We build and sell mobile robot bases from a catalogue to university labs, farm-research stations and small integrators. They ask for an outdoor four-wheel chassis with suspension, onto which they bolt their own arms and sensors.

1. It carries 100 kg, spread out or all at either end of the load area. Customers' equipment bolts down with M8 on a 50 mm grid, and they want to shift it along the robot.
2. At most 1,350 mm long, 850 mm wide with the wheels straight, and 550 mm high. At most 160 kg empty, for our van's tail lift.
3. It runs at 7 km/h or more on the level. Laden, it climbs a 10° ramp and stays there with the power off.
4. It turns inside a 4.5 m circle, wall to wall, without dragging its tyres across turf.
5. Laden, it clears 90 mm. With one wheel on a 50 mm board, the other three stay on the ground.
6. It runs on 48 V, as our chargers do, with 500 W of rated drive power. One charge lasts 10 km on firm, level ground. One person can change the battery without unloading the robot.
7. Customers' equipment gets 48 V, 24 V and 12 V, the last two at 12 A each, and a CAN connection.
8. Weather protection is IP44. A stop button within reach cuts the drive and holds the robot.
9. We expect to sell 300 a year. The cost to make, bought parts included, should stay near 4,500 dollars.
10. We are a sheet-metal, welding and machining shop. Foundry and moulding work goes out, and only simple tools can be paid for from this volume. Two fitters with a hoist assemble each robot.

# The design

## What the loads come to

I rate the chassis at 125 kg. Adding up the pieces gives nearer 138 kg, so I size with 138, or 238 kg laden.

- Ramp: 238 × 9.81 × sin 10° = 405 N, or 85 N m at wheels of 210 mm radius.
- Worst wheel, with all the payload on the front plate, slid right forward, which puts 112 kg on that axle, and the empty mass shared evenly: (69 + 112) / 2 = 90 kg, or 890 N. I take three times that for bumps.
- Hard braking at that axle: 0.8 × 1,780 = 1,420 N at the ground.
- Full sideways slide with the load in front: nearly all the weight moves to the leading wheels, and a front wheel bearing sees about 8 kN. A 6004 ball bearing has a static rating of only 5.0 kN, so the front hubs run on taper roller bearings of the same 20 × 42 mm, rated about 27 kN. A lip seal and a pressed-in cap keep their grease in, and the spacer between them is ground to each hub, for 0.02 to 0.05 mm of end play.

## Turning without tearing turf

| Layout | At the brief's limits | Verdict |
|---|---|---|
| Skid steering, driven wheels each side | Sliding four tyres sideways takes 0.8 × 2,335 N × 0.33 m = 616 N m, or 200 N m of wheel torque a side | Tears turf; far above the ramp's 85 N m |
| Steered front, a motor in each rear wheel | Two motors, controllers and holding brakes | Works, but doubles these bought parts |
| Steered front, one motor and a differential | One of each | Chosen for cost |

Wheelbase is 660 mm and track 645 mm. The steering arms point forward and outward, with the rack 32 mm behind their balls. With 39 mm of rack travel the inner wheel turns 26.4° and the outer 21.7°, about three quarters of full Ackermann correction.

## One motor for both rear wheels

The 500 W motor gives 1.6 N m at 3,000 rpm. Two stages of 93:17 make 29.9:1. At 94% efficiency that is 45 N m rated at the carrier, 126 N m peak at the controller's 35 A, and 7.9 km/h. The ramp's 85 N m is therefore a short-time load, and the controller cuts it back when the winding's thermistor reads too hot. On a ramp the robot could then roll back, so once the limit is down to 110 N m, still above the 104 N m that the ramp takes with rolling drag, the control board stops the robot and sets the brakes until the motor has cooled. A larger motor would exceed the 500 W asked for.

The final gear's teeth carry most when the holding brake drops on the move: 180 / 0.94 / 0.070 = 2.7 kN. Over a 20 mm face at module 1.5 that is about 300 MPa of root bending in the pinion. The flanks see 190 × 2.5 × √(2,700 / (20 × 25.5) × 1.18) = 1,190 MPa of contact pressure, which calls for case-hardened steel.

A spring-applied 6 N m brake on the motor holds 6 × 29.9 = 180 N m without power. All four wheels also have hydraulic discs, because facing downhill, with the load in front, the rear tyres alone can lose grip. That load leaves only 71 kg on the rear wheels, and 71 × 9.81 × 0.66 / 0.4 = 1,150 N of braking then tips the robot onto its nose. Rear tyres that lift brake nothing, so the front discs' force decides, and the pump gives no more than 2 MPa. On a caliper's 28 mm piston that is 1,230 N, or 2 × 0.35 × 1,230 × 0.076 = 65 N m a wheel and 620 N an axle. Without power, or with the stop button pressed, a spring in the pump keeps that pressure on the front discs. Reversing with the load behind, the holding brake alone gives 180 / 0.94 / 0.21 = 910 N, gear drag included, so the pump lets the rear discs go as it drops, and the motor doesn't brake while the discs do. With the centre of mass 0.5 m up instead of 0.4, the limit is only 920 N, and sliding the front plate right forward lowers it too. In reverse, at 0.5 m and with the rear plate right back, it is 870 N, under the holding brake's 910 N, so the robot can tip. That brake must be weaker (5 N m would give 760 N), and hard stops must be tested with a tall load at either end.

## Springs for a load that may sit at one end

Rigid axles need only two lower arms, one upper link and one lateral link each, all with M10 pivots. Independent suspension would need arms and uprights at every wheel, so it loses on cost.

With 100 kg on the front plate, slid right forward, each front corner carries 549 N plus about 168 N of body, or 777 N along the leaning damper. A 30 N/mm spring, 133 mm free, then moves 16 mm from its mean position, of the 28 mm of bump. Droop is 9 mm.

Under braking the upper link takes 1,420 × 168 / 84 = 2.8 kN and the two lower arms together 4.3 kN. The rear axle brakes with 1,340 N at most, but its upper link sits 140 mm off centre, so the lower arm on its side takes up to 2.9 kN.

## Steering a loaded, standing wheel

The tyre's middle lies 94.5 mm outside the kingpin. Turning a braked, standing wheel takes about 0.8 × 890 × 0.104 = 74 N m. For both wheels the rack needs 1.55 kN straight ahead and 1.7 kN at full lock, where the inner lever is shortest. The 400 W motor, through a 40:1 worm at 60%, gives 30 N m on a 15 mm pinion radius: 2.0 kN. The gear sits on the axle, so bounce doesn't steer the wheels.

## Frame, battery and load deck

The frame is 30 × 30 × 2 mm square tube. With the front plate right forward, its payload sits 144 mm ahead of the damper mounts: 490 N × 144 mm = 71 N m a side, roughly 50 MPa beside a rivet-nut hole, or 150 MPa on bumps. Fatigue there, and twist from the outboard rear dampers, are still to be worked out.

The battery lies low between the axles and slides out to the left, so the load stays on. A bay under a lifting deck would mean unloading first. Two slotted rails carry two movable plates with M8 holes at 50 mm.

## Materials and processes

| Pieces | Material | Process, and what it asks |
|---|---|---|
| Frame tubes, front beam | S235 | Sawn, welded; closed tubes are vented |
| Clevises, lugs, hangers | S235 | Laser cut, some folded |
| Axle tubes, flanges | S235 | Turned; seats finished after welding |
| Knuckle plates, lateral arms | S355 | Laser cut |
| Deck, doors, boxes, guards | DC01, 1 to 2 mm | Laser cut, most folded |
| Gears, gear shafts, cross pin | 16MnCr5 | Turned, teeth hobbed, hardened, ground |
| Half shafts, rack, kingpins | 42CrMo4 | Machined from heat-treated bar |
| Differential cup, rear hubs | C45 | Turned |
| Front hubs and their caps, rack housing, payload plates | 6061-T6 | Turned, bored or laser cut |
| Rims, gear case halves | A356 | Sand cast; draft, and stock on machined faces |
| Rails | 6063-T6 | Extruded |
| Grille, rail caps | ASA | Injection moulded, drafted |

At 1,200 rims a year a sand pattern is the simple tool; a die is not. The moulds for the grille and rail caps must still be priced against this volume. Coil-overs, bevel gears, worm unit, motors, calipers, holding brake, battery and cased electronics are bought.

## Cables to moving axles

The electronics sit in a tray that slides out at the tail; the steering controller sits in the nose. Looms cross the battery bay through membrane grommets. Motor cables and brake hoses hang in slack bows between frame and axles. The stop button feeds the contactor, the holding brake's coil and the latch of the pump's spring, so pressing it cuts both drives, drops the brake and clamps the front discs.

## Assembly and service

1. Weld the frame; build both axles on the bench.
2. Hang the axles on their links, then add the coil-overs.
3. Slide in the tray; fit lid, guards, deck, rails and plates.
4. Slide in the battery; fit doors and wheels.

Plugged 30 mm holes in the box sides give access to the rear dampers' upper bolts. Toe is set by turning the tie rods. A battery change means four door screws, two lock screws and a plug. Assembly by two fitters with a hoist is to be tried on the first robot.

## Check against the brief

| Target | Verdict |
|---|---|
| 100 kg at either end | Met by the springs: 12 of 28 mm of bump left at worst; frame twist to be tested |
| M8 grid, movable | Met; the nuts go on from below, so the plate may have to come off |
| Size | Met: 1,208 × 763 mm, about 496 mm high empty. At full lock it is some 870 mm wide |
| 160 kg | Met: rated 125, estimated 138; to be weighed |
| 7 km/h | Met: 7.9 |
| Climb 10° laden | Met for short climbs only, if the tyres grip: 104 N m with 4% rolling drag, against 126 at peak. Continuous to about 3°. How long the winding stands the ramp must be measured, and the buyer asked how long the ramps are |
| Hold on 10° | Met on firm ground with the load spread: 180 against 85 N m. Nose down with all of it in front, that brake alone would miss: with the centre of mass 0.4 m up, the rear tyres carry only about 450 N, or 310 N with the plate right forward, against 405 N of pull, and can slide. There the pump's spring meets it: the front discs hold 620 N, and the front tyres alone need a grip of only 405 / (2,300 − 450) = 0.22. How long the pressure lasts is to be tested |
| 4.5 m circle | Met: about 4.1 m. At full lock the outer wheel is 1.4° off true rolling; its marks on turf are to be tested |
| 90 mm clearance | Met: about 108 mm under the sills with the load at one end, before tyre squash |
| 50 mm board | Travel allows about 75 mm across the front axle alone; to be tested |
| 48 V, 500 W | Met: 48 V battery, one 500 W motor |
| 10 km | To be tested: about 345 of 960 Wh at 4% rolling drag, without customers' loads |
| Battery change | Met: 10 kg, drawn out sideways under the load |
| Customer supplies | Met by rating: 15 A each at 12 and 24 V, plus 48 V and CAN; heat in the closed tail box to be tested |
| IP44 | To be tested |
| Stop button | Cutting the drive is met by the circuit, and holding as on the ramp above; stopping distance, and tipping with a tall load once the holding brake is weaker, to be tested. The button is within reach from the right and the tail; from the left it lies 0.6 m away, past any load, so the buyer must be asked about a second one |
| 4,500 dollars | Not costed, which must be done before release; served by one drive motor, rigid axles, a welded frame and sand castings |

Weak spots that stay open:

- With an axle fully rolled, the tyres pass the deck by an estimated 2.6 mm. Tolerances and mud can use that up, so the deck must be narrower there or the roll less.
- The differential is open, so one slipping rear wheel loses both drive and the rear axle's hold. Nose up on the ramp with the load behind, the front tyres then need a grip of 0.9 to 1.0, which they may not find. It needs a differential lock, or rear discs that clamp without power once it stands.
- With the load at the front, the rear tyres need a grip of 0.5 to 0.6 to climb the ramp; the buyer must say what surface it has.
- The rear discs need power; without it the rear axle has only its holding brake.

design.py (build123d, millimetres) builds the pieces and their assembly, and ends with product, the parts list, where each made piece names the folder of its shop programs. Its other words: bodies: what moves as one, the first standing still; joins: how the copies of a body hold; joints: a tree, each at 0 in the pose drawn; stops: copies that meet at the end of a range; loops: pins that close a linkage; couples: gears, screws, belts and cables; rolls: how it runs on the floor; springs: their two ends; cables: drawn only; order: each copy with the way it comes from, and how far; show: about six seconds of the product at work; along: threaded on before the wire is fixed; bends: pressed aside as the other moves; carries: the load of its use; yearly: how many are made in a year; spec: the ratings, loads, sizes and flows of such a product; drives: what moves each axis; tools: tool points with their payload; unit: two parts of one bought reducer or screw. Part 1 of 5:

FILE: design.py
"""Four-wheel robot chassis: Ackermann steering, rear transaxle, two rigid axles on coil-overs.

x points to the tail, y to the robot's right, z up; the origin is on the floor midway between the axles.
"""
from collections import defaultdict
from math import acos, asin, atan, cos, degrees, hypot, pi, radians, sin, tan

from build123d import *


# ---------------------------------------------------------------- main sizes
WHEELBASE, TRACK, TYRE_D = 660, 645, 420
AXLE_X, AXLE_Z, WHEEL_Y = WHEELBASE / 2, TYRE_D / 2, TRACK / 2
SIDES = {"left": -1, "right": 1}
ENDS = {"front": -1, "rear": 1}
PITCH = {3: 0.5, 4: 0.7, 5: 0.8, 6: 1, 8: 1.25, 10: 1.5, 12: 1.75, 16: 2}  # ISO coarse threads
CLEAR = {3: 3.4, 4: 4.5, 5: 5.5, 6: 6.6, 8: 9, 10: 11}  # clearance holes
CLINCH = {3: (4.2, 6.3, 1.5), 5: (6.4, 8.7, 2), 6: (8.7, 11, 4)}  # hole, body, height
RIVET_NUT = (9, 12, 14)  # countersunk, M6: hole, head and length as set
TIGHT, EASY = 0.01, 0.04  # a bearing's grip on shaft and housing, and the play in a pilot
VIA = "via"  # marks the middle point of an arc in an outline

# deck; depths are measured down from its top
DECK_Z, SKIN, SEAM = 469, 1.5, 0.2
NOSE_X, TAIL_X, FRONT_Y, REAR_Y, STEP_X, NOSE_R = -592, 593, 220, 255, -66, 25
SKIRT, DOOR_NOTCH, TAIL_DROP, CHIN_LIP = 45, 21.5, 79, 18
CHIN = [(FRONT_Y - SKIN - SEAM, -SKIRT), (178, -86), (120, -105)]
TAIL_SWEEP = [(470, -SKIRT), (518, -55, VIA), (551, -TAIL_DROP)]
DECK_SCREWS_X, DECK_SCREW_Y = (-493, 7, 506), 208
CONTROL_Y, SOCKET_X, POWER_X, STOP_X, BUTTON_D = 222, 307, 378, 448, 16
SOCKET_D, SOCKET_FLANGE, SOCKET_T, SOCKET_PITCH = 18, 28, 2.5, 20
SOCKET_SCREWS = [(a * SOCKET_PITCH / 2, b * SOCKET_PITCH / 2) for a in (-1, 1) for b in (-1, 1)]
TAIL_LAMP_Y, TAIL_LAMP_Z, TAIL_LAMP_D, TAIL_LAMP_THREAD = 205, -40, 57, 40
HEAD_LAMP_Y, HEAD_LAMP_Z = 160, -59
HEAD_LAMP = [(-40, -23, 5), (-24, -23, 6), (-8, -8, 20), (35, 3, 6), (47, 19, 3), (-28, 19, 8), (-40, 9, 8)]
HEAD_LAMP_SCREWS, HEAD_LAMP_BASE = [(-28, 0), (18, 9)], 6
LABEL_X, LABEL, RIVET_D = -426, (40, 70, 0.8), 2.5
LABEL_RIVETS = [(a * (LABEL[0] - 8) / 2, b * (LABEL[1] - 8) / 2) for a in (-1, 1) for b in (-1, 1)]

# rails and payload plates
RAIL_X, RAIL_Y, RAIL_L, RAIL_W, RAIL_H = -31, 172.5, 1000, 40, 15
SLOT_W, SLOT_ROOM, SLOT_FLOOR, SLOT_LIP = 8.2, 17, 5, 3  # slot 8 of the 1540 profile
RAIL_SCREWS_X, RAIL_ACCESS, RAIL_SINK = (-361, -261, 270, 370), 14, 13.5  # sunk flush, so that slot nuts run the whole length
CAP_L, CAP_SCREW, CAP_TONGUE, CAP_WALL = 28, 7, 3, 2.5
CAP_SCREWS_X = [RAIL_X + e * (RAIL_L / 2 - CAP_SCREW) for e in (-1, 1)]
PLATE_X, PLATE_L, PLATE_W, PLATE_T, GRID = {"front": -311, "rear": 320}, 250, 383, 6, 50
PLATE_NOTCH = (51, 61, 40)  # depth, half width at the edge and at the bottom
PLATE_HOLE = (8.5, 18)  # and its countersink
PLATE_SCREWS = [(2 * GRID * i, s * RAIL_Y) for i in (-1, 0, 1) for s in (-1, 1)]

# suspension
BALL_D, BALL_W, BALL_NECK, EYE_W, BUSH_D, PIVOT_HOLE = 19, 24, 14, 12, 24, 10.2
BUSH_COLLAR, LEAD_IN = (28, 1.5), 0.8  # collar's diameter and height; the chamfer at the mouth of a seat
LUG_T, LUG_GAP, LUG_R, CLEVIS_H, CLEVIS_L = 3, BALL_W + 0.2, 13, 22, 30
BEAM, BEAM_WALL = 40, 3
EYE_OFF = BEAM / 2 + CLEVIS_H  # the axles' eyes lie this far above and below their centres
ARM_L, ARM_SLOPE, ARM_H, ARM_Y = 188, 3, 32, {"front": 140, "rear": 213}
PIVOT_X, PIVOT_RISE = AXLE_X - ARM_L * cos(radians(ARM_SLOPE)), ARM_L * sin(radians(ARM_SLOPE))
LINK_Y = {"front": 60, "rear": 140}
PANHARD_X, PANHARD_Z, PANHARD_Y, PANHARD_T = {"front": 203, "rear": 235}, 292, {"front": 124, "rear": 164}, 10
ROD_D, ROD_SHORT, ROD_THREAD, ROD_END_L, ROD_END_R = 20, 64, 22, 50, 15
SHOCK_X, SHOCK_Y, BUMP, DROOP = 262, {"front": 170, "rear": 213}, 28, 9
SPRING_D, SPRING_WIRE, SPRING_COILS, SPRING_SEATS = 45, 6.3, 10, (28, 26)
SPRING_RATE, SPRING_FREE = 30, 133  # N/mm and length
DAMPER_D, DAMPER_BORE, DAMPER_L, DAMPER_ROD = 30, 22, 108, 10

# frame; its tubes lie under the covers
TUBE, TUBE_WALL, TUBE_R, VENT = 30, 2, 4, 4
FRAME_TOP, FRAME_X, POST_Y, POST_L = DECK_Z - SKIN, (-542, 556), 140, 290
FRAME_Z, FRAME_UNDER = FRAME_TOP - TUBE / 2, FRAME_TOP - TUBE
POST_X, SILL_TOP = PIVOT_X - CLEVIS_H - TUBE / 2, FRAME_UNDER - POST_L
SILL_L, OUTRIGGER_L, DECK_STUB_L, SHOCK_STUB_L, ARM_STUB_L = 240, 135, 29, 44, 76
DECK_STUB_HOLE = DECK_SCREW_Y - RAIL_Y - (TUBE + DECK_STUB_L) / 2
CROSS_L, TIE_L = 2 * RAIL_Y - TUBE, 2 * POST_Y - TUBE
SHOCK_Z = FRAME_UNDER - CLEVIS_H
SHOCK_L = hypot(AXLE_X - SHOCK_X, SHOCK_Z - AXLE_Z - EYE_OFF)
PANHARD_EYE = -POST_Y + TUBE / 2 + CLEVIS_H
PANHARD_L = {end: y - CLEVIS_H - PANHARD_EYE for end, y in PANHARD_Y.items()}

# battery bay
BAY_X, BAY_W, BAY_T, BAY_END = 12, 150, 2, 5
BAY_L = 2 * (REAR_Y - SKIN - BAY_END)
DOOR_W, DOOR_Z, DOOR_H, PANEL_T = 155, 146, 301, 1
DOOR_SCREWS = [(s * 65, z) for z in (21, 280) for s in (-1, 1)]
DOOR_VENTS = ((-25, 25), 245, 52, 5)  # places across, height, length, width
DOOR_RETURN = [(0, 0), (60, 0), (74, 205, 20), (64, DOOR_H), (0, DOOR_H)]
DOOR_RETURN_SLOT = [(38, 175, 3), (52, 190, 3), (52, 212, 3), (38, 228, 3)]
DOOR_PANEL = [(35, 15, 8), (76, 93, 8), (76, DOOR_H - 1, 4)]
BATTERY, BATTERY_EAR, GUIDE = (110, 430, 235), (22, 13, 3), (20, 3)
BATTERY_Z, GUIDE_BAR_L = SILL_TOP + BAY_T + GUIDE[1], BAY_L - 2
STOP_T, KEEPER_Y, KEEPER, BATTERY_PLAY = 6, 150, (30, 3), 1
BATTERY_PLUG, BATTERY_PLUG_Z = (56, 20, 60), 165
LOOM_Z, LOOM_Y, LOOM_HOLE = 412, {"power": -108, "front": -20, "signal": 20}, 24

# boxes under tail and nose
BOX_X, BOX_Y, BOX_Z, BOX_TAB = (POST_X + TUBE / 2 + SKIN, 560), 183.5, 308, 22
LID_SCREWS = [(s * 173, z) for z in (318, 379) for s in (-1, 1)]
LID_TOP, LID_RETURN = FRAME_TOP - 1, 11
FOAM_W, FOAM_GAP, ACCESS_D, AERIAL_Z = 10, 2.5, 30, 402
TRAY_X, TRAY_Z, TRAY_WALL = (BOX_X[0] + FOAM_GAP, BOX_X[1] - SKIN - FOAM_GAP), 346, 20
TRAY_SCREWS_X, TRAY_SCREW_UP = (200, 480), 11
TRAY_PLAY, RUNNER_X, RUNNER = 0.5, (275, 555), (10, 3)  # play a side; the runners' span and section
USER_X, USER_Z = 478, 408  # the user's socket in the right side
NOSE_BOX_Y, NOSE_BOX_Z, NOSE_BOX_LIP = 116, 304, 25  # lip
GRILLE = [(134, -105), (170, -80), (124.5, -29), (124.5, 1)]
GRILLE_DEPTH, GRILLE_BOW, GRILLE_NOTCH, GRILLE_WALL = 46, 12, (568, 99), 2.5
LOUVRES, LOUVRE_PITCH, LOUVRE_GAP, LOUVRE_DEPTH, GRILLE_SILL, MOULD_DRAFT = 9, 8.2, 5.4, 11, -26.5, 0.7
GRILLE_SCREWS = [(s * 60, z) for z in (-90, -45) for s in (-1, 1)]

# electrics: centre on the tray, size, and the screws from below
UNITS = {
    "Drive controller": ((445, 95), (180, 120, 52), [(a * 75, b * 45) for a in (-1, 1) for b in (-1, 1)]),
    "Converter 24 V": ((280, 118), (74, 74, 32), [(-25, 0), (25, 0)]),
    "Converter 12 V": ((280, 30), (74, 74, 32), [(-25, 0), (25, 0)]),
    "Contactor": ((285, -108), (56, 66, 58), [(0, -25), (0, 25)]),
    "Fuse box": ((497, -128), (90, 60, 34), [(-30, 0), (30, 0)]),
    "Receiver": ((305, -42), (50, 34, 18), [(-15, 0), (15, 0)]),
}
STEER_BOX_Z, STEER_BOX_PITCH = 402, 110
CASES = {name: unit[1:] for name, unit in UNITS.items()} | {"Steering controller": ((60, 140, 30), [(0, s * STEER_BOX_PITCH / 2) for s in (-1, 1)])}
SOCKET, CONVERTER_SOCKETS = (12, 12, 6), {"in": (-26, 0), "out": (26, -14), "spare": (26, 14), "user": (0, 22)}
FUSE_WAYS = ("minus", "plus", "drive plus", "user", "12 V", "steering", "switched", "24 V", "drive minus")
SOCKETS = {"Drive controller": {"plus": (-78, -20), "minus": (-78, 0), "motor": (-78, -48), "encoder": (-56, -48), "bus": (-34, -48)},
           "Converter 24 V": CONVERTER_SOCKETS, "Converter 12 V": CONVERTER_SOCKETS, "Receiver": {"out": (16, -8), "aerial": (16, 8)},
           "Fuse box": dict(zip(FUSE_WAYS, ((u, v) for v in (-20, 0, 20) for u in (-36, -20, -4)))),
           "Steering controller": {"supply": (12, 20), "bus": (12, -20), "motor": (-15, -50), "sensor": (-15, 45)}}
BOARD_AT, BOARD, STANDOFF_H = (450, -45), (130, 90, 1.6), 8
BOARD_POSTS = [(x, y) for x in (-60, 0, 60) for y in (-40, 40)]
BOARD_PLUGS = {"supply": (-56, 20), "front bus": (-56, -2), "receiver": (-56, -24), "drive bus": (-44, 38), "battery": (-29, 38), "user": (-14, 38), "stop": (38, 38),
               "contactor": (-38, -38), "head lamps": (-15, -38), "tail lamps": (15, -38), "brake": (38, -38)}
GLANDS = {"drive": (367, -110, 16), "encoder": (386, -140, 12), "brake": (412, -140, 12)}  # place and thread
GLAND_SIZES = {12: (15, 16.8, 22), 16: (19, 21.3, 25)}  # across flats, cap, height
PUMP_Y, PUMP_PITCH = -35, 96
SIDE_GROMMETS = {-1: [(522, 420)], 1: [(349, 405), (522, 420)]}

# wheels; z runs outward from the tyre's middle plane
CROWN_R, TREAD_PITCHES, SIPE_W, SIPE_DEPTH, BEAD_GRIP = 61, 20, 3.5, 3, 0.7
BEAD_R, BEAD_Z, BEAD_SEAT, BEAD_TAPER, HUMP_Z, RIM_Z = 126.6, 38.1, 10.5, 5, 25.1, 45  # ETRTO 10 x MT3.00 rim for a tubeless 120/70-10 tyre
FLANGE_R, HUMP_R, WELL_R, TOE_R = BEAD_R + 14, BEAD_R - 0.3, BEAD_R - 13, BEAD_R - BEAD_SEAT * tan(radians(BEAD_TAPER))
VALVE_HOLE, VALVE_SINK, VALVE_Z = 11.3, 15.3, -3  # ETRTO hole for a snap-in valve
MOUNT_Z, NAVE_R, NAVE_T, BOSS_R, BOSS_Z, CENTRE_D, STUD_PCD, DRAFT = 8, 68, 10, 36, 40, 54, 100, 2
NUT_CONE, NUT_CONE_D, NUT_SPOT_D, NUT_Z = 60, 18, 23, MOUNT_Z + NAVE_T - 1.5  # the wheel nuts' seats: angle and mouth, and the spot face round it
RIM_CHANNEL = [(FLANGE_R, BEAD_Z, 3), (BEAD_R, BEAD_Z, 2.5), (TOE_R, BEAD_Z - BEAD_SEAT), (HUMP_R, HUMP_Z + 0.6), (HUMP_R, HUMP_Z - 1.2, 2.5), (WELL_R, 11, 3)]
RIM_FACE = [(FLANGE_R, RIM_Z, -1), (132, RIM_Z), (129, 42), (125, 42), (122, 39), (119, 39), (118.5, 26), (108.5, 14)]
RIM_BACK = [(108, 6), (108, -15), (120, -27), (120, -RIM_Z, -2), (FLANGE_R, -RIM_Z, -1)]
SPOKE_FACE = [(122, 39), (80, 43, VIA), (BOSS_R - 4, BOSS_Z)]
FORK = [(28, 12), (72, 22, VIA), (112, 48), (121, 36), (80, 13, VIA), (48, 5, 0)]  # one tine, from the nave to the rim and back
CAP_D, CAP_DIMPLE = 68, (4, 40, 3.5)  # diameter, circle and depth
HUB_FLANGE, HUB_T, HUB_D, DISC_PILOT, DISC_PCD = 122, 10, 72, 48, 60
DISC_D, DISC_T, DISC_Y, DISC_THREAD = 176, 4, 284, 14
HUB_L = WHEEL_Y + MOUNT_Z - DISC_Y
STUB_D, COLLAR_D, NUT_SEAT, AXLE_THREAD, HUB_SPACER_D = 20, 26, 46, 29, 28
WASHERS = {12: (13, 24, 2.5), 16: (17, 30, 3)}  # ISO 7089, hardened: bore, outside and thickness
CALIPER_Y, CALIPER_EARS, CALIPER_EAR_T, CALIPER_LUG_T, CALIPER_TILT = 260, [(48, -34), (48, 34)], 16, 8, -20
BEARINGS = {"6001": (12, 28, 8), "6004": (20, 42, 12), "6006": (30, 55, 13), "6201": (12, 32, 10), "6202": (15, 35, 11), "6902": (15, 28, 7)}  # ISO 15 bore, outside and width
TAPER_BEARING, HUB_SEAL, HUB_NOSE = (20, 42, 15, 12), (COLLAR_D, 42, 7), 8  # the front wheels': bore, outside, width and the cup's width; the seal; the hub's reach past the disc to hold it

# front axle and steering
KINGPIN_Y, KINGPIN_D, BOSS_D, BOSS_L, KING_BUSH_D, KING_BUSH_L, THRUST_T = 228, 20, 40, 50, 25, 20, 2.8
KING_BUSH_CLOSURE = 0.04  # the bore is E6, as in ISO 4379, and closes to the kingpin's size when the bush is pressed in
BEAM_L, KNUCKLE_T, KNUCKLE_LEG, KNUCKLE_GAP, KNUCKLE_X = 436, 10, 12, 56, (-30, 22)
KNUCKLE_H, KNUCKLE_WEB = KNUCKLE_GAP + 2 * KNUCKLE_LEG, CALIPER_Y - KINGPIN_Y
STEER_ARM, STUD_HOLE, KINGPIN_FOOT, KINGPIN_HEAD, KINGPIN_PLAY = (-102, 27), 12.2, 14, (28, 7, 24), 0.06  # head: diameter, height, across flats
RACK_SETBACK = 32  # behind the arms' balls, so that the inner wheel turns further than the outer
RACK_X, RACK_Z, RACK_D, RACK_L, RACK_TEETH, RACK_TRAVEL = -AXLE_X + STEER_ARM[0] + RACK_SETBACK, 228, 22, 212, 21, 39
STEER_M, STEER_TEETH, STEER_RATIO, RACK_PITCH_LINE, PINION_W = 1.5, 20, 40, 8.5, 22
PINION_OFF = RACK_PITCH_LINE + STEER_M * STEER_TEETH / 2
STEER_TURN = round(degrees(2 * RACK_TRAVEL / STEER_M / STEER_TEETH))  # at the pinion, for locks of 26.4 and 21.7 degrees
RACK_BOX_X, RACK_BOX_W, RACK_BOX_Z, RACK_BORE, PINION_ROOM = (-50, 40), 84, (-28, 47), 30, 35
RACK_BOX_SCREWS, RACK_BOX_SINK = [(y, z) for y in (-27, 27) for z in (-21, 21)], 18
RACK_DOWELS, DOWEL_DEPTH, WORM_SPIGOT = [(-12, 24), (12, 24)], 14, 2
WORM_SCREWS = [(x, y) for x in (-19, 36) for y in (-34, 34)]
PINION_FOOT, PINION_RELIEF, GUIDE_D, GUIDE_L, RACK_THREAD, WORM_SCREW_DEPTH = -23, 22, 42, 22, 20, 14
WORM_OFF, WORM_Z, WORM_H, WORM_FACE, WORM_SHAFT, WORM_L = 50, 38, 68, 46, 14, 30
STEER_MOTOR_D, STEER_MOTOR_L, STEER_MOTOR_PCD, STEER_BOLT_GRIP, SENSOR_PITCH = 74, 130, 60, 119, 44
BRACKET_T, BRACKET_W, BRACKET_Z = -AXLE_X - BEAM / 2 - RACK_X - RACK_BOX_X[1], 84, (-34, 34)
INNER_BALL_Y, STUD_H, STUD_THREAD = RACK_L / 2 + 17, RACK_Z - AXLE_Z + KNUCKLE_GAP / 2, 30
TIE_ROD_L = hypot(KINGPIN_Y + STEER_ARM[1] - INNER_BALL_Y, RACK_SETBACK)
TIE_ANGLE, TIE_END_L, TIE_THREAD = degrees(asin(RACK_SETBACK / TIE_ROD_L)), 44, (80, 112)
BOOT_Y, BOOT_D, BOOT_WALL, BOOT_FOLDS = 50, 54, 1.5, 7
BOOT_NECK, BOOT_GROOVE, BOOT_BEAD, BOOT_GRIP = (54, 62), 10.4, 3, 0.4  # the groove for the boot's bead: span along the tie rod and diameter

# guards, about their axle's centre
GUARD_T, HANGER_T = 2, 4
FRONT_GUARD = [(-193, 90), (-180, 4), (-100, -65), (40, -65)]
FRONT_GUARD_Y, FRONT_WING, FRONT_GUARD_SCREWS, STRAP_Y = 100, (-134, 185, 7), [(x, y) for x in (-80, 15) for y in (-40, 40)], 70
REAR_GUARD = [(221, 96), (221, 14), (203, -62), (160, -90), (-48, -90)]
REAR_GUARD_Y, REAR_WING, HANGER_Y, HANGER_FOOT, HANGER_TABS = 150, (180, 238, 18), 106, 34, (-28, 138)
REAR_GUARD_SCREWS = [(x, s * (HANGER_Y + HANGER_FOOT - 10)) for x in HANGER_TABS for s in (-1, 1)]

# transaxle
FINAL_M, FIRST_M, PINION_TEETH, WHEEL_TEETH, BACKLASH = 1.5, 1, 17, 93, 0.06
COUNTER_X = FINAL_M * (PINION_TEETH + WHEEL_TEETH) / 2
MOTOR_X = COUNTER_X + FIRST_M * (PINION_TEETH + WHEEL_TEETH) / 2
STAGE = WHEEL_TEETH / PINION_TEETH
WHEEL_ANGLE = {"front": 4, "rear": 10 * 360 / WHEEL_TEETH}
FINAL_Y, FIRST_Y = (-42, -22), (31, 43)
CASE_R, CASE_WALL, CASE_ROOM, CASE_H, EAR_R, EAR_H = (80, 62), 5.5, 46, 62, 8, 14
CASE_EARS = [(0, 180), (0, 122), (0, -122), (1, 36), (1, -36), (0.55, 82), (0.55, -82)]  # share of the way to the motor, angle
CASE_DOWELS = [(0, 151), (1, -66)]
DOWEL_SLOT = (6.8, 6 + EASY)  # in the right half, for the second dowel: it points at the first, so that their distance needn't match
AXLE_BOSS_R, MOTOR_BOSS_R, PLUG_AT = 46, 56, (95, -38)
FLANGE_T, FLANGE_PCD, FLANGE_SOCKET, FLANGE_PILOT, SEAL, INPUT_SEAL = 10, 74, 8, 50, (20, 32, 7), (15, 24, 5)
END_FLOAT = 0.3  # of each shaft: its bearings' outer rings slide in H7 seats
AXLE_TUBE_D, AXLE_TUBE_BORE, AXLE_TUBE_END, AXLE_BEARING_Y, AXLE_RING_R = 44, 34, 277, 260, 29
CIRCLIP = (44.5, 1.75)  # DIN 472 for a 42 bore: groove and thickness
CALIPER_SPACER, SHAFT_D, PIN_GRIP = 16, 25, 0.03
BEVEL_M, SIDE_TEETH, SPIDER_TEETH, CUP_BORE, CUP_D, CUP_HALF, CROSS_PIN, CUP_PCD = 3, 16, 10, 58, 74, 20, 10, 85
SIDE_HUB, CARRIER_BORE, SPIDER_SEAT, THRUST_WASHER = (26, 10), 21, (29.5, 32, 12), 1  # hub: diameter, length; seat: distance, width, end
CROSS_PIN_L, LOCK_PIN, LOCK_PIN_R = 76, (4, 30), 33
SPLINE_M, SPLINE_TEETH, SPLINE_Y = 1, 17, (7, 30)
MOTOR_D, MOTOR_L, MOTOR_PCD, MOTOR_PILOT, MOTOR_SHAFT = 110, 108, 96, 50, 12
BRAKE_D, BRAKE_PCD, BRAKE_COVER_D, BRAKE_COVER_L, COVER_SCREW_Z, ENCODER_PITCH = 70, 60, 76, 50, 17, 40
COVER_LEAD, GEAR_HOLES = (14, 38.5), (16, 104)  # diameter and place
CUP_WINDOW, MOTOR_RECESS = 20, 2.5
KEYS = {"4x4x16": (4, 2.5, 16), "5x5x25": (5, 3, 25), "6x6x14": (6, 3.5, 14), "6x6x32": (6, 3.5, 32)}  # DIN 6885 A: width, depth in the shaft, length


# ---------------------------------------------------------------- features that many pieces share
CUT = Mode.SUBTRACT
UP = (Align.CENTER, Align.CENTER, Align.MIN)
DOWN = (Align.CENTER, Align.CENTER, Align.MAX)
X, Y, Z = Vector(1, 0, 0), Vector(0, 1, 0), Vector(0, 0, 1)


def polar(r, angle):
    return r * cos(radians(angle)), r * sin(radians(angle))


def circle_of(d, count, start=0):
    return [polar(d / 2, start + 360 * k / count) for k in range(count)]


def both(half):
    """A whole outline from its right half."""
    return [*half, *((-p[0], *p[1:]) for p in reversed(half) if p[0])]


def face_of(points):
    """A face from corners (x, y). A third value rounds the corner or, if negative, chamfers it; VIA makes it the middle of an arc."""
    spots, marks = [Vector(*p[:2]) for p in points], []
    for k, point in enumerate(points):
        here, how = spots[k], point[2] if len(point) > 2 else 0
        if not how or how == VIA:
            marks.append((here, how))
            continue
        back, on = (spots[k - 1] - here).normalized(), (spots[(k + 1) % len(spots)] - here).normalized()
        half = acos(back.dot(on)) / 2
        reach = how / tan(half) if how > 0 else -how
        crest = [(here + (back + on).normalized() * (how / sin(half) - how), VIA)] if how > 0 else []
        marks += [(here + back * reach, 0), *crest, (here + on * reach, 0)]
    edges = []
    for k, (here, how) in enumerate(marks):
        after, next_how = marks[(k + 1) % len(marks)]
        if how == VIA:
            edges.append(Edge.make_three_point_arc(marks[k - 1][0], here, after))
        elif next_how != VIA and (after - here).length > 1e-6:
            edges.append(Edge.make_line(here, after))
    return Face(Wire(edges))


def outline(points, mode=Mode.ADD):
    add(face_of(points), mode=mode)


def prism(plane, points, amount, mode=Mode.ADD, **more):
    """Extrudes an outline drawn on the plane."""
    with BuildSketch(plane) as sketch:
        outline(points)
    extrude(sketch.sketch, amount, mode=mode, **more)


def turn(profile, mode=Mode.ADD):
    """Revolves a half section of (radius, z) about z."""
    with BuildSketch(Plane.XZ) as sketch:
        outline(profile)
    revolve(sketch.sketch, Axis.Z, mode=mode)


def round_bar(d, start, way, length, mode=Mode.ADD):
    add(Solid.make_cylinder(d / 2, length, Plane(start, z_dir=way)), mode=mode)


def holes(d, places, z, depth):
    """Holes that go down from the height z."""
    with Locations(*((x, y, z) for x, y in places)):
        Cylinder(d / 2, depth, align=DOWN, mode=CUT)


def tapped(d, depth, places):
    """Blind threads, each down the z of its place, with the tap drill's further three pitches and its point."""
    core, floor = (d - PITCH[d]) / 2, -depth - 3 * PITCH[d]
    with BuildPart() as hole:
        turn([(0, 0), (d / 2, 0), (d / 2, -depth), (core, -depth), (core, floor), (0, floor - 0.6 * core)])
    with Locations(*places):
        add(hole.part, mode=CUT)


def lead_in(d, mouth, way):
    """Chamfers the mouth of a bore that goes in along way."""
    add(Solid.make_cone(d / 2 + LEAD_IN, d / 2 - LEAD_IN, 2 * LEAD_IN, Plane(mouth, z_dir=way)), mode=CUT)


def socket_cutout(place):
    """The holes of a flanged socket in a sketch."""
    with Locations(place):
        Circle(SOCKET_D / 2 + 0.25, mode=CUT)
        with Locations(*SOCKET_SCREWS):
            Circle(CLINCH[3][0] / 2, mode=CUT)


def sleeve(bore, d, z0, z1, edge=0):
    return [(bore / 2, z0, -edge), (d / 2, z0, -edge), (d / 2, z1, -edge), (bore / 2, z1, -edge)]


def belt(*rounds):
    """The outline of a band stretched round circles (x, y, radius), listed anticlockwise."""
    normals = []
    for (x0, y0, r0), (x1, y1, r1) in zip(rounds, rounds[1:] + rounds[:1]):
        way = Vector(x1 - x0, y1 - y0)
        normals.append(X.get_signed_angle(way, Z) - degrees(acos((r0 - r1) / way.length)))
    points = []
    for k, (x, y, r) in enumerate(rounds):
        sweep = (normals[k] - normals[k - 1]) % 360
        for share, how in ((0, 0), (0.5, VIA), (1, 0)):
            dx, dy = polar(r, normals[k - 1] + share * sweep)
            points.append((x + dx, y + dy, how))
    return points


def channel(width, height, t, r):
    """The section of a folded U whose web's outside lies on y = 0."""
    return both([(width / 2, 0, r + t), (width / 2, height), (width / 2 - t, height), (width / 2 - t, t, r)])


def keyway(key, d, z):
    """A keyseat on the +x side of a shaft of diameter d, centred at the height z."""
    width, depth, length = KEYS[key]
    with BuildSketch(Plane.YZ.offset(d / 2 - depth)) as seat:
        with Locations((0, z)):
            SlotOverall(length, width, rotation=90)
    extrude(seat.sketch, depth + 1, mode=CUT)


def key_reach(key, d):
    """How far the slot for this key reaches from the axis of a bore d."""
    return d / 2 + KEYS[key][0] - KEYS[key][1] + 0.3


def key_slot(key, d, z0, z1):
    with Locations((0, 0, z0)):
        Box(key_reach(key, d), KEYS[key][0], z1 - z0, align=(Align.MIN, Align.CENTER, Align.MIN), mode=CUT)


def toothed(teeth, flank):
    """A wheel's outline from one flank of three (radius, half angle) over its root radius; a tooth lies on +x."""
    root, (foot, middle, tip) = flank[0], flank[1:]
    points = []
    for k in range(teeth):
        side = [(*root, 0)] * (root[0] < foot[0] - 0.01) + [(*foot, 0), (*middle, VIA), (*tip, 0)]
        for way, row in ((-1, side), (1, side[::-1])):
            points += [(*polar(r, 360 * k / teeth + way * half), how) for r, half, how in row]
    return points


def spur(module, teeth, thinner=BACKLASH, tip=1, root=1.25):
    """Involute teeth of 20 degrees."""
    pitch = module * teeth / 2
    base, low, high = pitch * cos(radians(20)), pitch - root * module, pitch + tip * module
    involute = lambda r: tan(acos(base / r)) - acos(base / r)
    half = lambda r: degrees((pi * module / 2 - thinner) / (2 * pitch) + involute(pitch) - involute(r))
    foot = max(base, low)
    return toothed(teeth, [(low, half(foot)), *((r, half(r)) for r in (foot, (foot + high) / 2, high))])


def cut_teeth(module, teeth, z0, z1):
    """Cuts the gaps into a blank between two heights."""
    with BuildSketch(Plane.XY.offset(z0)) as gaps:
        Circle(module * (teeth / 2 + 2))
        outline(spur(module, teeth, tip=1.05), CUT)
    extrude(gaps.sketch, z1 - z0, mode=CUT)


def tip_r(module, teeth):
    return module * (teeth / 2 + 1)


def fold(t, *panels):
    """Folded sheet. A panel is (plane, sketch, parent, inner radius): its outside face, drawn up to the sharp corner with its parent."""
    def spans(face, start, way):
        on_line = [e for e in face.edges() if all((e @ u - start).cross(way).length < 1e-3 for u in (0, 0.5, 1))]
        return [sorted((e @ u - start).dot(way) for u in (0, 1)) for e in on_line]

    faces, bends = [plane * sketch.face() for plane, sketch, *_ in panels], []
    for child, (plane, _, parent, r) in list(enumerate(panels))[1:]:
        upper = panels[parent][0]
        way, angle = upper.z_dir.cross(plane.z_dir).normalized(), upper.z_dir.get_angle(plane.z_dir)
        across = way.cross(upper.z_dir)
        start = upper.origin + across * ((plane.origin - upper.origin).dot(plane.z_dir) / across.dot(plane.z_dir))
        convex = (faces[child].center() - start).dot(upper.z_dir) < 0
        setback, sign = (r + t * convex) * tan(radians(angle / 2)), 1 if convex else -1
        inward = {parent: across * -sign, child: way.cross(plane.z_dir) * sign}
        reach = [end for span in spans(plane * panels[child][1].face(), start, way) for end in span]
        for k, into in inward.items():
            runs_on = lambda s: faces[k].is_inside(start + way * s + into * (setback / 2))
            lo, hi = (end + d * (t if runs_on(end + d * 25) else 25) for end, d in ((min(reach), -1), (max(reach), 1)))
            strip = [start + way * s + into * depth for s, depth in ((lo, -0.01), (hi, -0.01), (hi, setback), (lo, setback))]
            faces[k] = max((faces[k] - Face(Wire.make_polygon(strip))).faces(), key=lambda f: f.area)
        roots = {k: start + into * setback for k, into in inward.items()}
        bends.append((roots, way, angle, upper.z_dir, Axis(roots[parent] + upper.z_dir * (-r - t if convex else r), way)))
    solids = [Solid.extrude(face, panel[0].z_dir * -t) for face, panel in zip(faces, panels)]
    for roots, way, angle, out, axis in bends:
        (parent, root), (child, child_root) = roots.items()
        for a0, a1 in spans(faces[parent], root, way):
            for b0, b1 in spans(faces[child], child_root, way):
                lo, hi = max(a0, b0), min(a1, b1)
                if hi - lo > t:
                    edge = [root + way * s - out * depth for s, depth in ((lo, 0), (hi, 0), (hi, t), (lo, t))]
                    solids.append(Solid.revolve(Face(Wire.make_polygon(edge)), angle, axis))
    add(solids[0].fuse(*solids[1:], tol=1e-4))


def facet(corners, outside, windows=()):
    """A flat panel through corners in space that faces toward outside; windows are outlines in space too."""
    a, b, c = (Vector(*p) for p in corners[:3])
    normal = (b - a).cross(c - a).normalized()
    plane = Plane(a, x_dir=b - a, z_dir=normal if normal.dot(outside) > 0 else -normal)
    flat = lambda points, r=0: [(*tuple(plane.to_local_coords(Vector(*p)))[:2], r) for p in points]
    with BuildSketch() as sketch:
        outline(flat(corners))
        for window, radius in windows:
            outline(flat(window, radius), CUT)
    return plane, sketch.sketch


# ---------------------------------------------------------------- deck, rails and covers
def make_deck():
    """Origin: the top face above the robot's origin."""
    step = STEP_X - (REAR_Y - FRONT_Y)
    with BuildSketch() as top:
        half = [(FRONT_Y, NOSE_X), (FRONT_Y, step), (REAR_Y, STEP_X), (REAR_Y, TAIL_X), (GRILLE[-1][0] + 0.5, TAIL_X), GRILLE_NOTCH[::-1]]
        outline([(x, y) for y, x in both(half)])
        for d, xs, y in ((CLEAR[6], DECK_SCREWS_X, DECK_SCREW_Y), (CLEAR[6], RAIL_SCREWS_X, RAIL_Y), (CLEAR[4], CAP_SCREWS_X, RAIL_Y)):
            with Locations(*((x, s * y) for x in xs for s in (-1, 1))):
                Circle(d / 2, mode=CUT)
        with Locations((LABEL_X, 0)), Locations(*LABEL_RIVETS):
            Circle(RIVET_D / 2, mode=CUT)
        with Locations((POWER_X, CONTROL_Y), (STOP_X, CONTROL_Y)):
            Circle(BUTTON_D / 2 + 0.15, mode=CUT)
        socket_cutout((SOCKET_X, CONTROL_Y))
    with BuildSketch() as nose:
        outline(both([(CHIN[0][0], 0), *CHIN]))
        for s in (-1, 1):
            with Locations((s * HEAD_LAMP_Y, HEAD_LAMP_Z)):
                with Locations((-s * 8, 5)):
                    Circle(5, mode=CUT)
                with Locations(*((s * u, v) for u, v in HEAD_LAMP_SCREWS)):
                    Circle(CLEAR[4] / 2, mode=CUT)
    with BuildSketch() as front_skirt:
        outline([(NOSE_X, 0, NOSE_R), (step - SKIN, 0), (step - SKIN, -SKIRT), (NOSE_X, -SKIRT)])
    with BuildSketch() as rear_skirt:
        door_end = BAY_X + DOOR_W / 2 + 0.5
        outline([(STEP_X, 0), (STEP_X, -DOOR_NOTCH), (door_end, -DOOR_NOTCH, 1), (door_end, -SKIRT), *TAIL_SWEEP, (TAIL_X, -TAIL_DROP), (TAIL_X, 0)])
        with Locations((BAY_X - 48, 4 - DOOR_NOTCH), (BAY_X + 48, 4 - DOOR_NOTCH)):
            Circle(1.25, mode=CUT)
    with BuildSketch() as tail:
        edge, waist, hip = REAR_Y - SKIN - SEAM, GRILLE[2], GRILLE[1]
        outline([(waist[0] + 0.5, 0), (waist[0] + 0.5, waist[1] + 0.5), (hip[0] + 0.5, -TAIL_DROP), (edge, -TAIL_DROP), (edge, 0)])
        with Locations((TAIL_LAMP_Y, TAIL_LAMP_Z)):
            Circle(TAIL_LAMP_THREAD / 2 + 0.25, mode=CUT)
    flipped = lambda sketch: sketch.mirror(Plane.YZ)
    panels = [(Plane.XY, top.sketch), (Plane((NOSE_X, 0, 0), -Y, -X), nose.sketch, 0, NOSE_R - SKIN)]
    for y, skirt in ((FRONT_Y, front_skirt.sketch), (REAR_Y, rear_skirt.sketch)):
        panels += [(Plane((0, -y, 0), X, -Y), skirt, 0, SKIN), (Plane((0, y, 0), -X, Y), flipped(skirt), 0, SKIN)]
    panels += [(Plane((TAIL_X, 0, 0), Y, X), face, 0, SKIN) for face in (tail.sketch, flipped(tail.sketch))]
    chin = [Vector(NOSE_X, y, z) for y, z in both(CHIN)]
    for a, b in zip(chin, chin[1:]):
        gap = (b - a).normalized() * 2 * SKIN
        panels.append((*facet([a + gap, b - gap, b - gap + X * CHIN_LIP, a + gap + X * CHIN_LIP], -Z), 1, SKIN))
    with BuildPart() as deck:
        fold(SKIN, *panels)
    return deck.part


def make_deck_gusset():
    """Closes the skirt where the deck steps in."""
    with BuildPart() as gusset:
        Box(hypot(REAR_Y - FRONT_Y, REAR_Y - FRONT_Y) // 1 - 2, SKIRT - SKIN, SKIN, align=(Align.CENTER, Align.MAX, Align.MAX))
    return gusset.part


def make_rating_plate():
    with BuildPart() as plate:
        with BuildSketch():
            RectangleRounded(*LABEL[:2], 2)
            with Locations(*LABEL_RIVETS):
                Circle(RIVET_D / 2, mode=CUT)
        extrude(amount=LABEL[2])
    return plate.part


def rail_section():
    with BuildSketch() as section:
        lip = RAIL_H - SLOT_LIP
        outline(both([(SLOT_ROOM / 2, SLOT_FLOOR, 0.5), (SLOT_ROOM / 2, lip, 0.5), (SLOT_W / 2, lip, 0.5), (SLOT_W / 2, RAIL_H, 0.5), (RAIL_W / 2, RAIL_H, 1), (RAIL_W / 2, 0, 1)]))
        with Locations(*((s * (RAIL_W + SLOT_ROOM) / 4, RAIL_H / 2) for s in (-1, 1))):
            RectangleRounded(6.5, RAIL_H - 5, 1, mode=CUT)
    return section.sketch


def make_rail():
    with BuildPart() as rail:
        extrude(Plane.YZ * rail_section(), RAIL_L / 2, both=True)
        screws = [(x - RAIL_X, 0) for x in RAIL_SCREWS_X]
        holes(RAIL_ACCESS, screws, RAIL_H, RAIL_H - SLOT_FLOOR - 1)
        with Locations(*((x, y, SLOT_FLOOR) for x, y in screws)):
            CounterSinkHole(CLEAR[6] / 2, RAIL_SINK / 2, SLOT_FLOOR, 90)
        holes(4, [(x - RAIL_X, 0) for x in CAP_SCREWS_X], RAIL_H, RAIL_H)
    return rail.part


def plan_of(half):
    """A whole outline seen from above, from its right half as (y, x)."""
    return [(p[1], p[0], *p[2:]) for p in reversed(both(half))]


def cap_hollow():
    # What the mould's core forms: the room in the cap and under its tongue, and the screw's hole
    wall, half, top = CAP_WALL, SLOT_ROOM / 2 - 1, RAIL_H + 1 - CAP_WALL
    with BuildPart() as hollow:
        prism(Plane.XY, plan_of([(RAIL_W / 2 - wall, wall), (RAIL_W / 2 - wall, CAP_L - 2.5 - wall)]), top, taper=1)
        prism(Plane.XZ, [(0, 0), (CAP_L - 2, 0), (3.3, top), (0, top)], RAIL_W, Mode.INTERSECT, both=True)
        prism(Plane.XY.offset(SLOT_FLOOR), plan_of([(half, -2 * CAP_SCREW), (half, 2 * wall)]), -SLOT_FLOOR, taper=-3)
        round_bar(CLEAR[4], (-CAP_SCREW, 0, SLOT_FLOOR), Z, CAP_TONGUE)
    return hollow.part


def make_rail_cap():
    """Origin: the foot of the rail's end; its tongue lies in the slot."""
    with BuildPart() as cap:
        prism(Plane.XY, plan_of([(RAIL_W / 2, 0), (RAIL_W / 2, CAP_L), (12, CAP_L), (10, CAP_L - 2.5, 1.5)]), RAIL_H + 1, taper=1)
        prism(Plane.XZ, [(0, 0), (CAP_L, 0), (CAP_L, 1.5), (4, RAIL_H + 1), (0, RAIL_H + 1)], RAIL_W, Mode.INTERSECT, both=True)
        with Locations((1, 0, SLOT_FLOOR)):
            Box(2 * CAP_SCREW + 1, SLOT_ROOM - 2, CAP_TONGUE, align=(Align.MAX, Align.CENTER, Align.MIN))
        add(cap_hollow(), mode=CUT)
    return cap.part


def make_payload_plate():
    depth, mouth, floor = PLATE_NOTCH
    with BuildPart() as plate:
        with BuildSketch():
            half = [(PLATE_W / 2, PLATE_L / 2, 8), (PLATE_W / 2, -PLATE_L / 2, 8), (mouth, -PLATE_L / 2, 8), (floor, depth - PLATE_L / 2, 8)]
            outline(plan_of(half))
            with Locations((GRID / 2, 0)), GridLocations(GRID, GRID, 4, 6):
                Circle(CLEAR[8] / 2, mode=CUT)
        extrude(amount=-PLATE_T)
        with Locations(*PLATE_SCREWS):
            CounterSinkHole(PLATE_HOLE[0] / 2, PLATE_HOLE[1] / 2, counter_sink_angle=90)
    return plate.part


def door_openings(screws):
    places, height, length, width = DOOR_VENTS
    with BuildSketch() as openings:
        with Locations(*((u, height) for u in places)):
            SlotOverall(length, width, rotation=90)
        with Locations(*screws):
            Circle(CLEAR[5] / 2)
    extrude(openings.sketch, SKIN, both=True, mode=CUT)


def make_door():
    """Origin: the middle of its lower edge, outside; y is up, z outward."""
    with BuildPart() as door:
        prism(Plane((0, 0, 0), X, Y), channel(DOOR_W, max(p[0] for p in DOOR_RETURN), SKIN, SKIN), DOOR_H)
        with BuildSketch(Plane((0, 0, 0), -Z, X)):
            outline(DOOR_RETURN)
            outline(DOOR_RETURN_SLOT, CUT)
        extrude(amount=DOOR_W, both=True, mode=Mode.INTERSECT)
        door_openings(DOOR_SCREWS)
    return door.part


def make_door_panel():
    with BuildPart() as panel:
        prism(Plane.XY, both(DOOR_PANEL), PANEL_T)
        door_openings(DOOR_SCREWS[2:])
    return panel.part


def grille_draw(points, inset, start, end):
    """A body drawn along x from start to end, with the mould's draft."""
    with BuildPart() as body:
        with BuildSketch(Plane.YZ.offset(start)) as section:
            outline(both(points))
            if inset:
                offset(amount=-inset, kind=Kind.INTERSECTION)
        extrude(section.sketch, end - start, taper=MOULD_DRAFT)
    return body.part


def grille_plan(half):
    """An upright prism through the whole grille, from the right half of its plan as (y, x)."""
    return Solid.extrude(Pos(0, 0, GRILLE[0][1] - 30) * face_of(plan_of(half)), Z * (60 - GRILLE[0][1]))


def behind_face(depth):
    """All that lies so far behind the grille's bowed face."""
    wide, low, ends = GRILLE[1][0] + 1, GRILLE[0][1] - 30, GRILLE_DEPTH - GRILLE_BOW - depth
    with BuildPart() as body:
        with BuildSketch(Plane.XY.offset(low)) as plan:
            with BuildLine():
                Bezier((ends, -wide), (ends + 2 * GRILLE_BOW, 0), (ends, wide))
                Polyline((ends, wide), (-1, wide), (-1, -wide), (ends, -wide))
            make_face()
        extrude(plan.sketch, 30 - low, dir=Z)
    return body.part


def grille_back():
    # What the mould's core forms: the room behind the louvres, and the step that lies under the deck
    wall, tail, notch_x, side = GRILLE_WALL, TAIL_X - BOX_X[1] + 0.5, GRILLE_NOTCH[0] - BOX_X[1] + 0.5, GRILLE[-1][0]
    under = -SKIN - 0.7
    with BuildPart() as room:
        add(grille_draw([*GRILLE[:-1], (side, under)], wall - 0.3, 0, GRILLE_DEPTH))
        add(behind_face(LOUVRE_DEPTH), mode=Mode.INTERSECT)
        hold = grille_plan([(GRILLE_NOTCH[1] - 0.2, notch_x), (side, tail), (side, GRILLE_DEPTH)])
        add(hold & grille_draw([(side + 5, GRILLE_SILL - wall), (side + 5, 9)], 0, GRILLE_DEPTH, 0), mode=CUT)
        for y, z in GRILLE_SCREWS:
            with Locations(Plane((0, y, z), z_dir=X)):
                Cone(3.6, 4.05, GRILLE_DEPTH, align=UP, mode=CUT)
                Cone(1.45, 1.15, 32, align=UP)
        for y, _ in GRILLE_SCREWS[:2]:
            prism(Plane.XY.offset(GRILLE[0][1]), [(12, y - 0.6), (GRILLE_DEPTH, y - 0.95), (GRILLE_DEPTH, y + 0.95), (12, y + 0.6)], GRILLE_SILL - GRILLE[0][1], CUT)
    step = grille_plan([(side + 1, 0), (side + 1, tail), (side, tail), (GRILLE_NOTCH[1] - 0.2, notch_x)]) & grille_draw([(side + 5, under), (side + 5, 9)], 0, 0, GRILLE_DEPTH)
    return [*room.solids(), step]


def make_grille():
    """Origin: on the lid, level with the deck."""
    wall, side = GRILLE_WALL, GRILLE[-1][0]
    with BuildPart() as grille:
        add(grille_draw(GRILLE, 0, 0, GRILLE_DEPTH))
        add(behind_face(0), mode=Mode.INTERSECT)
        add(grille_back(), mode=CUT)
        hold = grille_plan([(GRILLE_NOTCH[1] - 1.5, GRILLE_NOTCH[0] - BOX_X[1] + 0.5 + wall), (side, TAIL_X - BOX_X[1] + 1.5 + wall), (side, GRILLE_DEPTH)])
        add(hold & grille_draw([(side - wall, GRILLE_SILL), (side - wall, GRILLE[-1][1] - wall)], 0, GRILLE_DEPTH, 0), mode=CUT)
        front = grille_draw(GRILLE, wall, GRILLE_DEPTH, 0) - behind_face(LOUVRE_DEPTH)
        for k in range(LOUVRES):
            top = GRILLE_SILL - wall - 0.2 - k * LOUVRE_PITCH
            add(front & grille_draw([(2 * side, top - LOUVRE_GAP), (2 * side, top)], 0, GRILLE_DEPTH, 0), mode=CUT)
    return grille.part

def guard_wing(upper, knee, lower, tip, outside, windows):
    """The two facets of a guard's wing: a triangle off the upright face and a windowed one off the sloping face."""
    down, out = lower - knee, tip - knee
    spot = lambda u, v: knee + out * u + down * v
    rise = (upper - knee).normalized() * 1.5 * GUARD_T
    cheek = facet([knee, lower, spot(0.77, 1), tip], outside, [([spot(*p) for p in window], r) for window, r in windows])
    return facet([upper, knee + rise, tip + rise], outside), cheek, spot(0.77, 1)


def strip_of(a, b):
    """Gives points on the guard's face between two (x, z) of its profile: across, and along from a."""
    start, way = Vector(a[0], 0, a[1]), Vector(b[0] - a[0], 0, b[1] - a[1])
    return lambda points: [start + Y * y + way.normalized() * s for y, s in points], way.length


def bar_window(y0, y1, s0, s1):
    return [(y0, s0), (y1, s0), (y1, s1), (y0, s1)]


def mirrored(windows):
    return [[(s * y, v) for y, v in window] for window in windows for s in (-1, 1)]


def make_rear_guard():
    top, knee, chin, heel, end = REAR_GUARD
    wide, shoulder = REAR_GUARD_Y, 38
    (face, high), (slope, long), (under, short), (floor, run) = strip_of(knee, top), strip_of(knee, chin), strip_of(chin, heel), strip_of(heel, end)
    rays = mirrored([[(y, 14), (y + 16, 14), (y - 45, 65), (y - 61, 65)] for y in (73, 103)]) + [[(-25, 14), (25, 14), (0, 35)]]
    slots = mirrored([bar_window(24, 112, s, s + 6) for s in (30, 52)])
    drains = mirrored([bar_window(y, y + 10, 38, 122) for y in (20, 45, 70, 95, 120)])
    panels = [facet(slope(bar_window(-wide, wide, 0, long)), X, [(slope(w), 2.9) for w in slots]),
              (*facet(face(both([(wide, 0), (wide, shoulder), (80, 68), (80, high)])), X, [(face(w), 0.5) for w in rays]), 0, GUARD_T),
              (*facet(under(bar_window(-wide, wide, 0, short)), X), 0, GUARD_T),
              (*facet(floor(bar_window(-wide, wide, 0, run)), -Z, [(floor(w), 4.9) for w in drains]), 2, GUARD_T)]
    for s in (-1, 1):
        upper, corner, lower, rear = *face([(s * wide, shoulder), (s * wide, 0)]), *under([(s * wide, 0), (s * wide, short)])
        vents = [([(u, 0.25), (u + 0.12, 0.25), (u + 0.12, 0.78), (u, 0.78)], 4.5) for u in (0.17, 0.38, 0.59)]
        brow, cheek, tip = guard_wing(upper, corner, lower, Vector(REAR_WING[0], s * REAR_WING[1], REAR_WING[2]), X, vents)
        gap = (rear - lower).normalized() * 2 * GUARD_T
        panels += [(*brow, 1, GUARD_T), (*cheek, 0, GUARD_T), (*facet([lower + gap, rear, tip + gap], -Z), 2, GUARD_T)]
    with BuildPart() as guard:
        fold(GUARD_T, *panels)
        holes(CLEAR[6], REAR_GUARD_SCREWS, end[1] + GUARD_T, GUARD_T)
    return guard.part


def make_front_guard():
    top, knee, heel, end = FRONT_GUARD
    wide, shoulder, cheek_l = FRONT_GUARD_Y, 46, 78
    (face, high), (slope, long), (floor, run) = strip_of(knee, top), strip_of(knee, heel), strip_of(heel, end)
    marks = [([(-16, 48), (16, 48), (0, 35)], 0.5), (bar_window(-62, 62, 68, 76), 3.9)]
    marks += [(w, 0.5) for w in mirrored([[(39, 38), (55, 38), (76, 8), (60, 8)]])]
    slots = mirrored([bar_window(12, 80, s, s + 6) for s in (34, 58)])
    drains = mirrored([bar_window(y, y + 9, 16, run - 16) for y in (10, 58, 78)])
    panels = [facet(slope(bar_window(-wide, wide, 0, long)), -X, [(slope(w), 2.9) for w in slots]),
              (*facet(face(both([(wide, 0), (wide, shoulder), (79, 68), (79, high)])), -X, [(face(w), r) for w, r in marks]), 0, GUARD_T),
              (*facet(floor(bar_window(-wide, wide, 0, run)), -Z, [(floor(w), 4.4) for w in drains]), 0, GUARD_T)]
    for s in (-1, 1):
        upper, corner, lower = *face([(s * wide, shoulder), (s * wide, 0)]), *slope([(s * wide, cheek_l)])
        vents = [([(u, v), (u + 0.13, v), (u + 0.13, v + 0.2), (u, v + 0.2)], 2) for u, v in ((0.17, 0.62), (0.39, 0.24), (0.39, 0.62), (0.61, 0.52))]
        brow, cheek, _ = guard_wing(upper, corner, lower, Vector(FRONT_WING[0], s * FRONT_WING[1], FRONT_WING[2]), -X, vents)
        panels += [(*brow, 1, GUARD_T), (*cheek, 0, GUARD_T)]
    with BuildPart() as guard:
        fold(GUARD_T, *panels)
        holes(CLEAR[6], FRONT_GUARD_SCREWS, end[1] + GUARD_T, GUARD_T)
    return guard.part


# ---------------------------------------------------------------- frame, battery bay and boxes
def square_tube(length, nuts=(), vent=False):
    """Along x about its middle; nuts are the places of rivet nuts in its top wall, the vent is in its underside."""
    with BuildPart() as tube:
        with BuildSketch(Plane.YZ):
            RectangleRounded(TUBE, TUBE, TUBE_R)
            RectangleRounded(TUBE - 2 * TUBE_WALL, TUBE - 2 * TUBE_WALL, TUBE_R - TUBE_WALL, mode=CUT)
        extrude(amount=length / 2, both=True)
        for x in nuts:
            with Locations((x, 0, TUBE / 2)):
                CounterSinkHole(RIVET_NUT[0] / 2, RIVET_NUT[1] / 2, TUBE / 2, 90)
        if vent:
            holes(VENT, [(0, 0)], 0, TUBE / 2)
    return tube.part


FRAME_MID = sum(FRAME_X) / 2


def make_side_tube():
    return square_tube(FRAME_X[1] - FRAME_X[0], [x - FRAME_MID for x in RAIL_SCREWS_X])


def make_cross_tube():
    return square_tube(CROSS_L, vent=True)


def make_post():
    return square_tube(POST_L, vent=True)


def make_tie_tube():
    return square_tube(TIE_L, [PUMP_Y + s * PUMP_PITCH / 2 for s in (-1, 1)])


def make_sill():
    return square_tube(SILL_L)


def make_outrigger():
    return square_tube(OUTRIGGER_L)


def make_deck_stub():
    return square_tube(DECK_STUB_L, [DECK_STUB_HOLE])


def make_shock_stub():
    return square_tube(SHOCK_STUB_L)


def make_arm_stub():
    return square_tube(ARM_STUB_L)


def make_clevis():
    """Origin: its eye; the bolt runs along y and the web lies below. Its gap is set on a gauge block, and the bolt draws it onto the ball's shoulders."""
    with BuildPart() as clevis:
        prism(Plane((0, 0, -CLEVIS_H), Y, X), channel(LUG_GAP + 2 * LUG_T, CLEVIS_H + LUG_R, LUG_T, LUG_T), CLEVIS_L / 2, both=True)
        with BuildSketch(Plane.XZ):
            outline(both([(CLEVIS_L / 2, -CLEVIS_H), (CLEVIS_L / 2, LUG_R, LUG_R)]))
            Circle(PIVOT_HOLE / 2, mode=CUT)
        extrude(amount=LUG_GAP, both=True, mode=Mode.INTERSECT)
    return clevis.part


def make_bay():
    """Its floor and rear wall. Origin: the middle of its underside."""
    half, t = BAY_W / 2, BAY_T
    with BuildPart() as bay:
        prism(Plane.XZ, [(-half, 0), (half, 0, 2 * t), (half, POST_L), (half - t, POST_L), (half - t, t, t), (-half, t)], BAY_L / 2, both=True)
        for y in LOOM_Y.values():
            round_bar(LOOM_HOLE, (0, y, LOOM_Z - SILL_TOP), X, BAY_W, CUT)
    return bay.part


def make_bay_front():
    """Its front wall and the roof that keeps the wheels' spray out. Origin: the middle of the bay's underside."""
    half, t = BAY_W / 2, BAY_T
    with BuildPart() as wall:
        prism(Plane.XZ, [(-half, t), (t - half, t), (t - half, POST_L - t, t), (half - t, POST_L - t), (half - t, POST_L), (-half, POST_L, 2 * t)], BAY_L / 2, both=True)
        for row in ("front", "signal"):
            round_bar(LOOM_HOLE, (0, LOOM_Y[row], LOOM_Z - SILL_TOP), -X, BAY_W, CUT)
    return wall.part


def make_bay_end():
    """The battery passes through it, on a sill level with the guides, and the door screws to it."""
    with BuildPart() as end:
        with BuildSketch():
            outline(both([(BAY_W / 2 - 1, 0, 3), (BAY_W / 2 - 1, POST_L, 3)]))
            sill = BATTERY_Z - SILL_TOP
            outline(both([(BATTERY[0] / 2 + 2, sill, 1), (BATTERY[0] / 2 + 2, sill + BATTERY[2] + BATTERY_EAR[0] + 4, 5)]), CUT)
        extrude(amount=BAY_END)
        holes(5, [(u, v + DOOR_Z - SILL_TOP) for u, v in DOOR_SCREWS], BAY_END, BAY_END)
    return end.part


def make_battery_guide():
    """Both ends are cut at 45 degrees each way, which ramps the lower leg and flares the upright one."""
    leg, wall = GUIDE
    with BuildPart() as guide:
        prism(Plane.YZ, [(0, 0), (leg, 0), (leg, wall), (wall, wall), (wall, leg), (0, leg)], GUIDE_BAR_L / 2, both=True)
        for e in (-1, 1):
            split(bisect_by=Plane((e * GUIDE_BAR_L / 2, 0, 0), z_dir=(e, 1, 1)), keep=Keep.BOTTOM)
    return guide.part


def make_battery_stop():
    """Origin: between the two screws that lock the battery."""
    with BuildPart() as stop:
        prism(Plane.XY, both([(BAY_W / 2 - BAY_T, 2 - BATTERY_EAR[1]), (BAY_W / 2 - BAY_T, BATTERY_EAR[0] - BATTERY_EAR[1])]), -STOP_T)
        holes(6, [(-BATTERY[0] / 4, 0), (BATTERY[0] / 4, 0)], 0, STOP_T)
    return stop.part


def make_battery_keeper():
    """Keeps the pack's far end from jumping."""
    with BuildPart() as keeper:
        Box(BAY_W - 2 * BAY_T, *KEEPER, align=UP)
    return keeper.part


def box_side(side):
    """Origin: its outer lower corner at the lid."""
    length, high = BOX_X[1] - SKIN - BOX_X[0], FRAME_UNDER - BOX_Z
    spot = lambda x, z: (x - BOX_X[1] + SKIN, z - BOX_Z)
    with BuildSketch() as wall:
        outline([(0, 0), (0, high), (-length, high), (-length, 0, 5)])
        for d, places in ((CLEAR[5], [(x, TRAY_Z + TRAY_SCREW_UP) for x in TRAY_SCREWS_X]), (LOOM_HOLE, SIDE_GROMMETS[side]), (ACCESS_D, [(SHOCK_X, SHOCK_Z)])):
            with Locations(*(spot(*p) for p in places)):
                Circle(d / 2, mode=CUT)
        if side > 0:
            socket_cutout(spot(USER_X, USER_Z))
    panels = [(Plane.XZ, wall.sketch)]
    for y, z in LID_SCREWS[1::2]:
        with BuildSketch() as tab:
            with Locations((0, z - BOX_Z)):
                outline([(0, -10), (BOX_TAB, -10, 3), (BOX_TAB, 10, 3), (0, 10)])
            with Locations((BOX_Y - y, z - BOX_Z)):
                Circle(CLINCH[5][0] / 2, mode=CUT)
        panels.append((Plane.YZ, tab.sketch, 0, SKIN))
    with BuildPart() as plate:
        fold(SKIN, *panels)
        if side > 0:
            mirror(about=Plane.XZ, mode=Mode.REPLACE)
    return plate.part


def make_left_box_side():
    return box_side(-1)


def make_right_box_side():
    return box_side(1)


def make_box_front():
    """It lies on the rear posts and laps their cross tube. Origin: inside, on the floor; y is up."""
    inner = RAIL_Y - TUBE / 2 - SEAM
    with BuildPart() as wall:
        prism(Plane.XY, both([(BOX_Y, TRAY_Z), (BOX_Y, FRAME_UNDER - SEAM), (inner, FRAME_UNDER - SEAM), (inner, FRAME_Z)]), -SKIN)
        holes(LOOM_HOLE, [(y, LOOM_Z) for y in LOOM_Y.values()], 0, SKIN)
    return wall.part


def make_box_lid():
    """Origin: outside, level with the deck; y is up. Its returns lap the box's sides, under the frame."""
    half, low = BOX_Y + 2 * SKIN, BOX_Z - DECK_Z
    with BuildSketch() as face:
        outline(both([(half, low), (half, LID_TOP - DECK_Z, 2)]))
        with Locations(*((y, z - DECK_Z) for y, z in LID_SCREWS)):
            Circle(CLEAR[5] / 2, mode=CUT)
        with Locations(*GRILLE_SCREWS):
            Circle(CLEAR[4] / 2, mode=CUT)
        with Locations((0, AERIAL_Z - DECK_Z)):
            Circle(CLEAR[6] / 2, mode=CUT)
    with BuildSketch() as lap:
        high = FRAME_UNDER - DECK_Z - 4
        outline([(0, low), (LID_RETURN, low, 2), (LID_RETURN, high, 2), (0, high)])
    with BuildPart() as lid:
        fold(SKIN, (Plane.XY, face.sketch), (Plane((half, 0, 0), -Z, X), lap.sketch, 0, SKIN), (Plane((-half, 0, 0), Z, -X), lap.sketch.mirror(Plane.YZ), 0, SKIN))
    return lid.part


TRAY_MID, TRAY_Y = sum(TRAY_X) / 2, BOX_Y - SKIN - TRAY_PLAY


def make_tray_runner():
    """The tray slides in on two of them. Origin: the middle of its top face."""
    with BuildPart() as runner:
        Box(RUNNER_X[1] - RUNNER_X[0], *RUNNER, align=DOWN)
    return runner.part
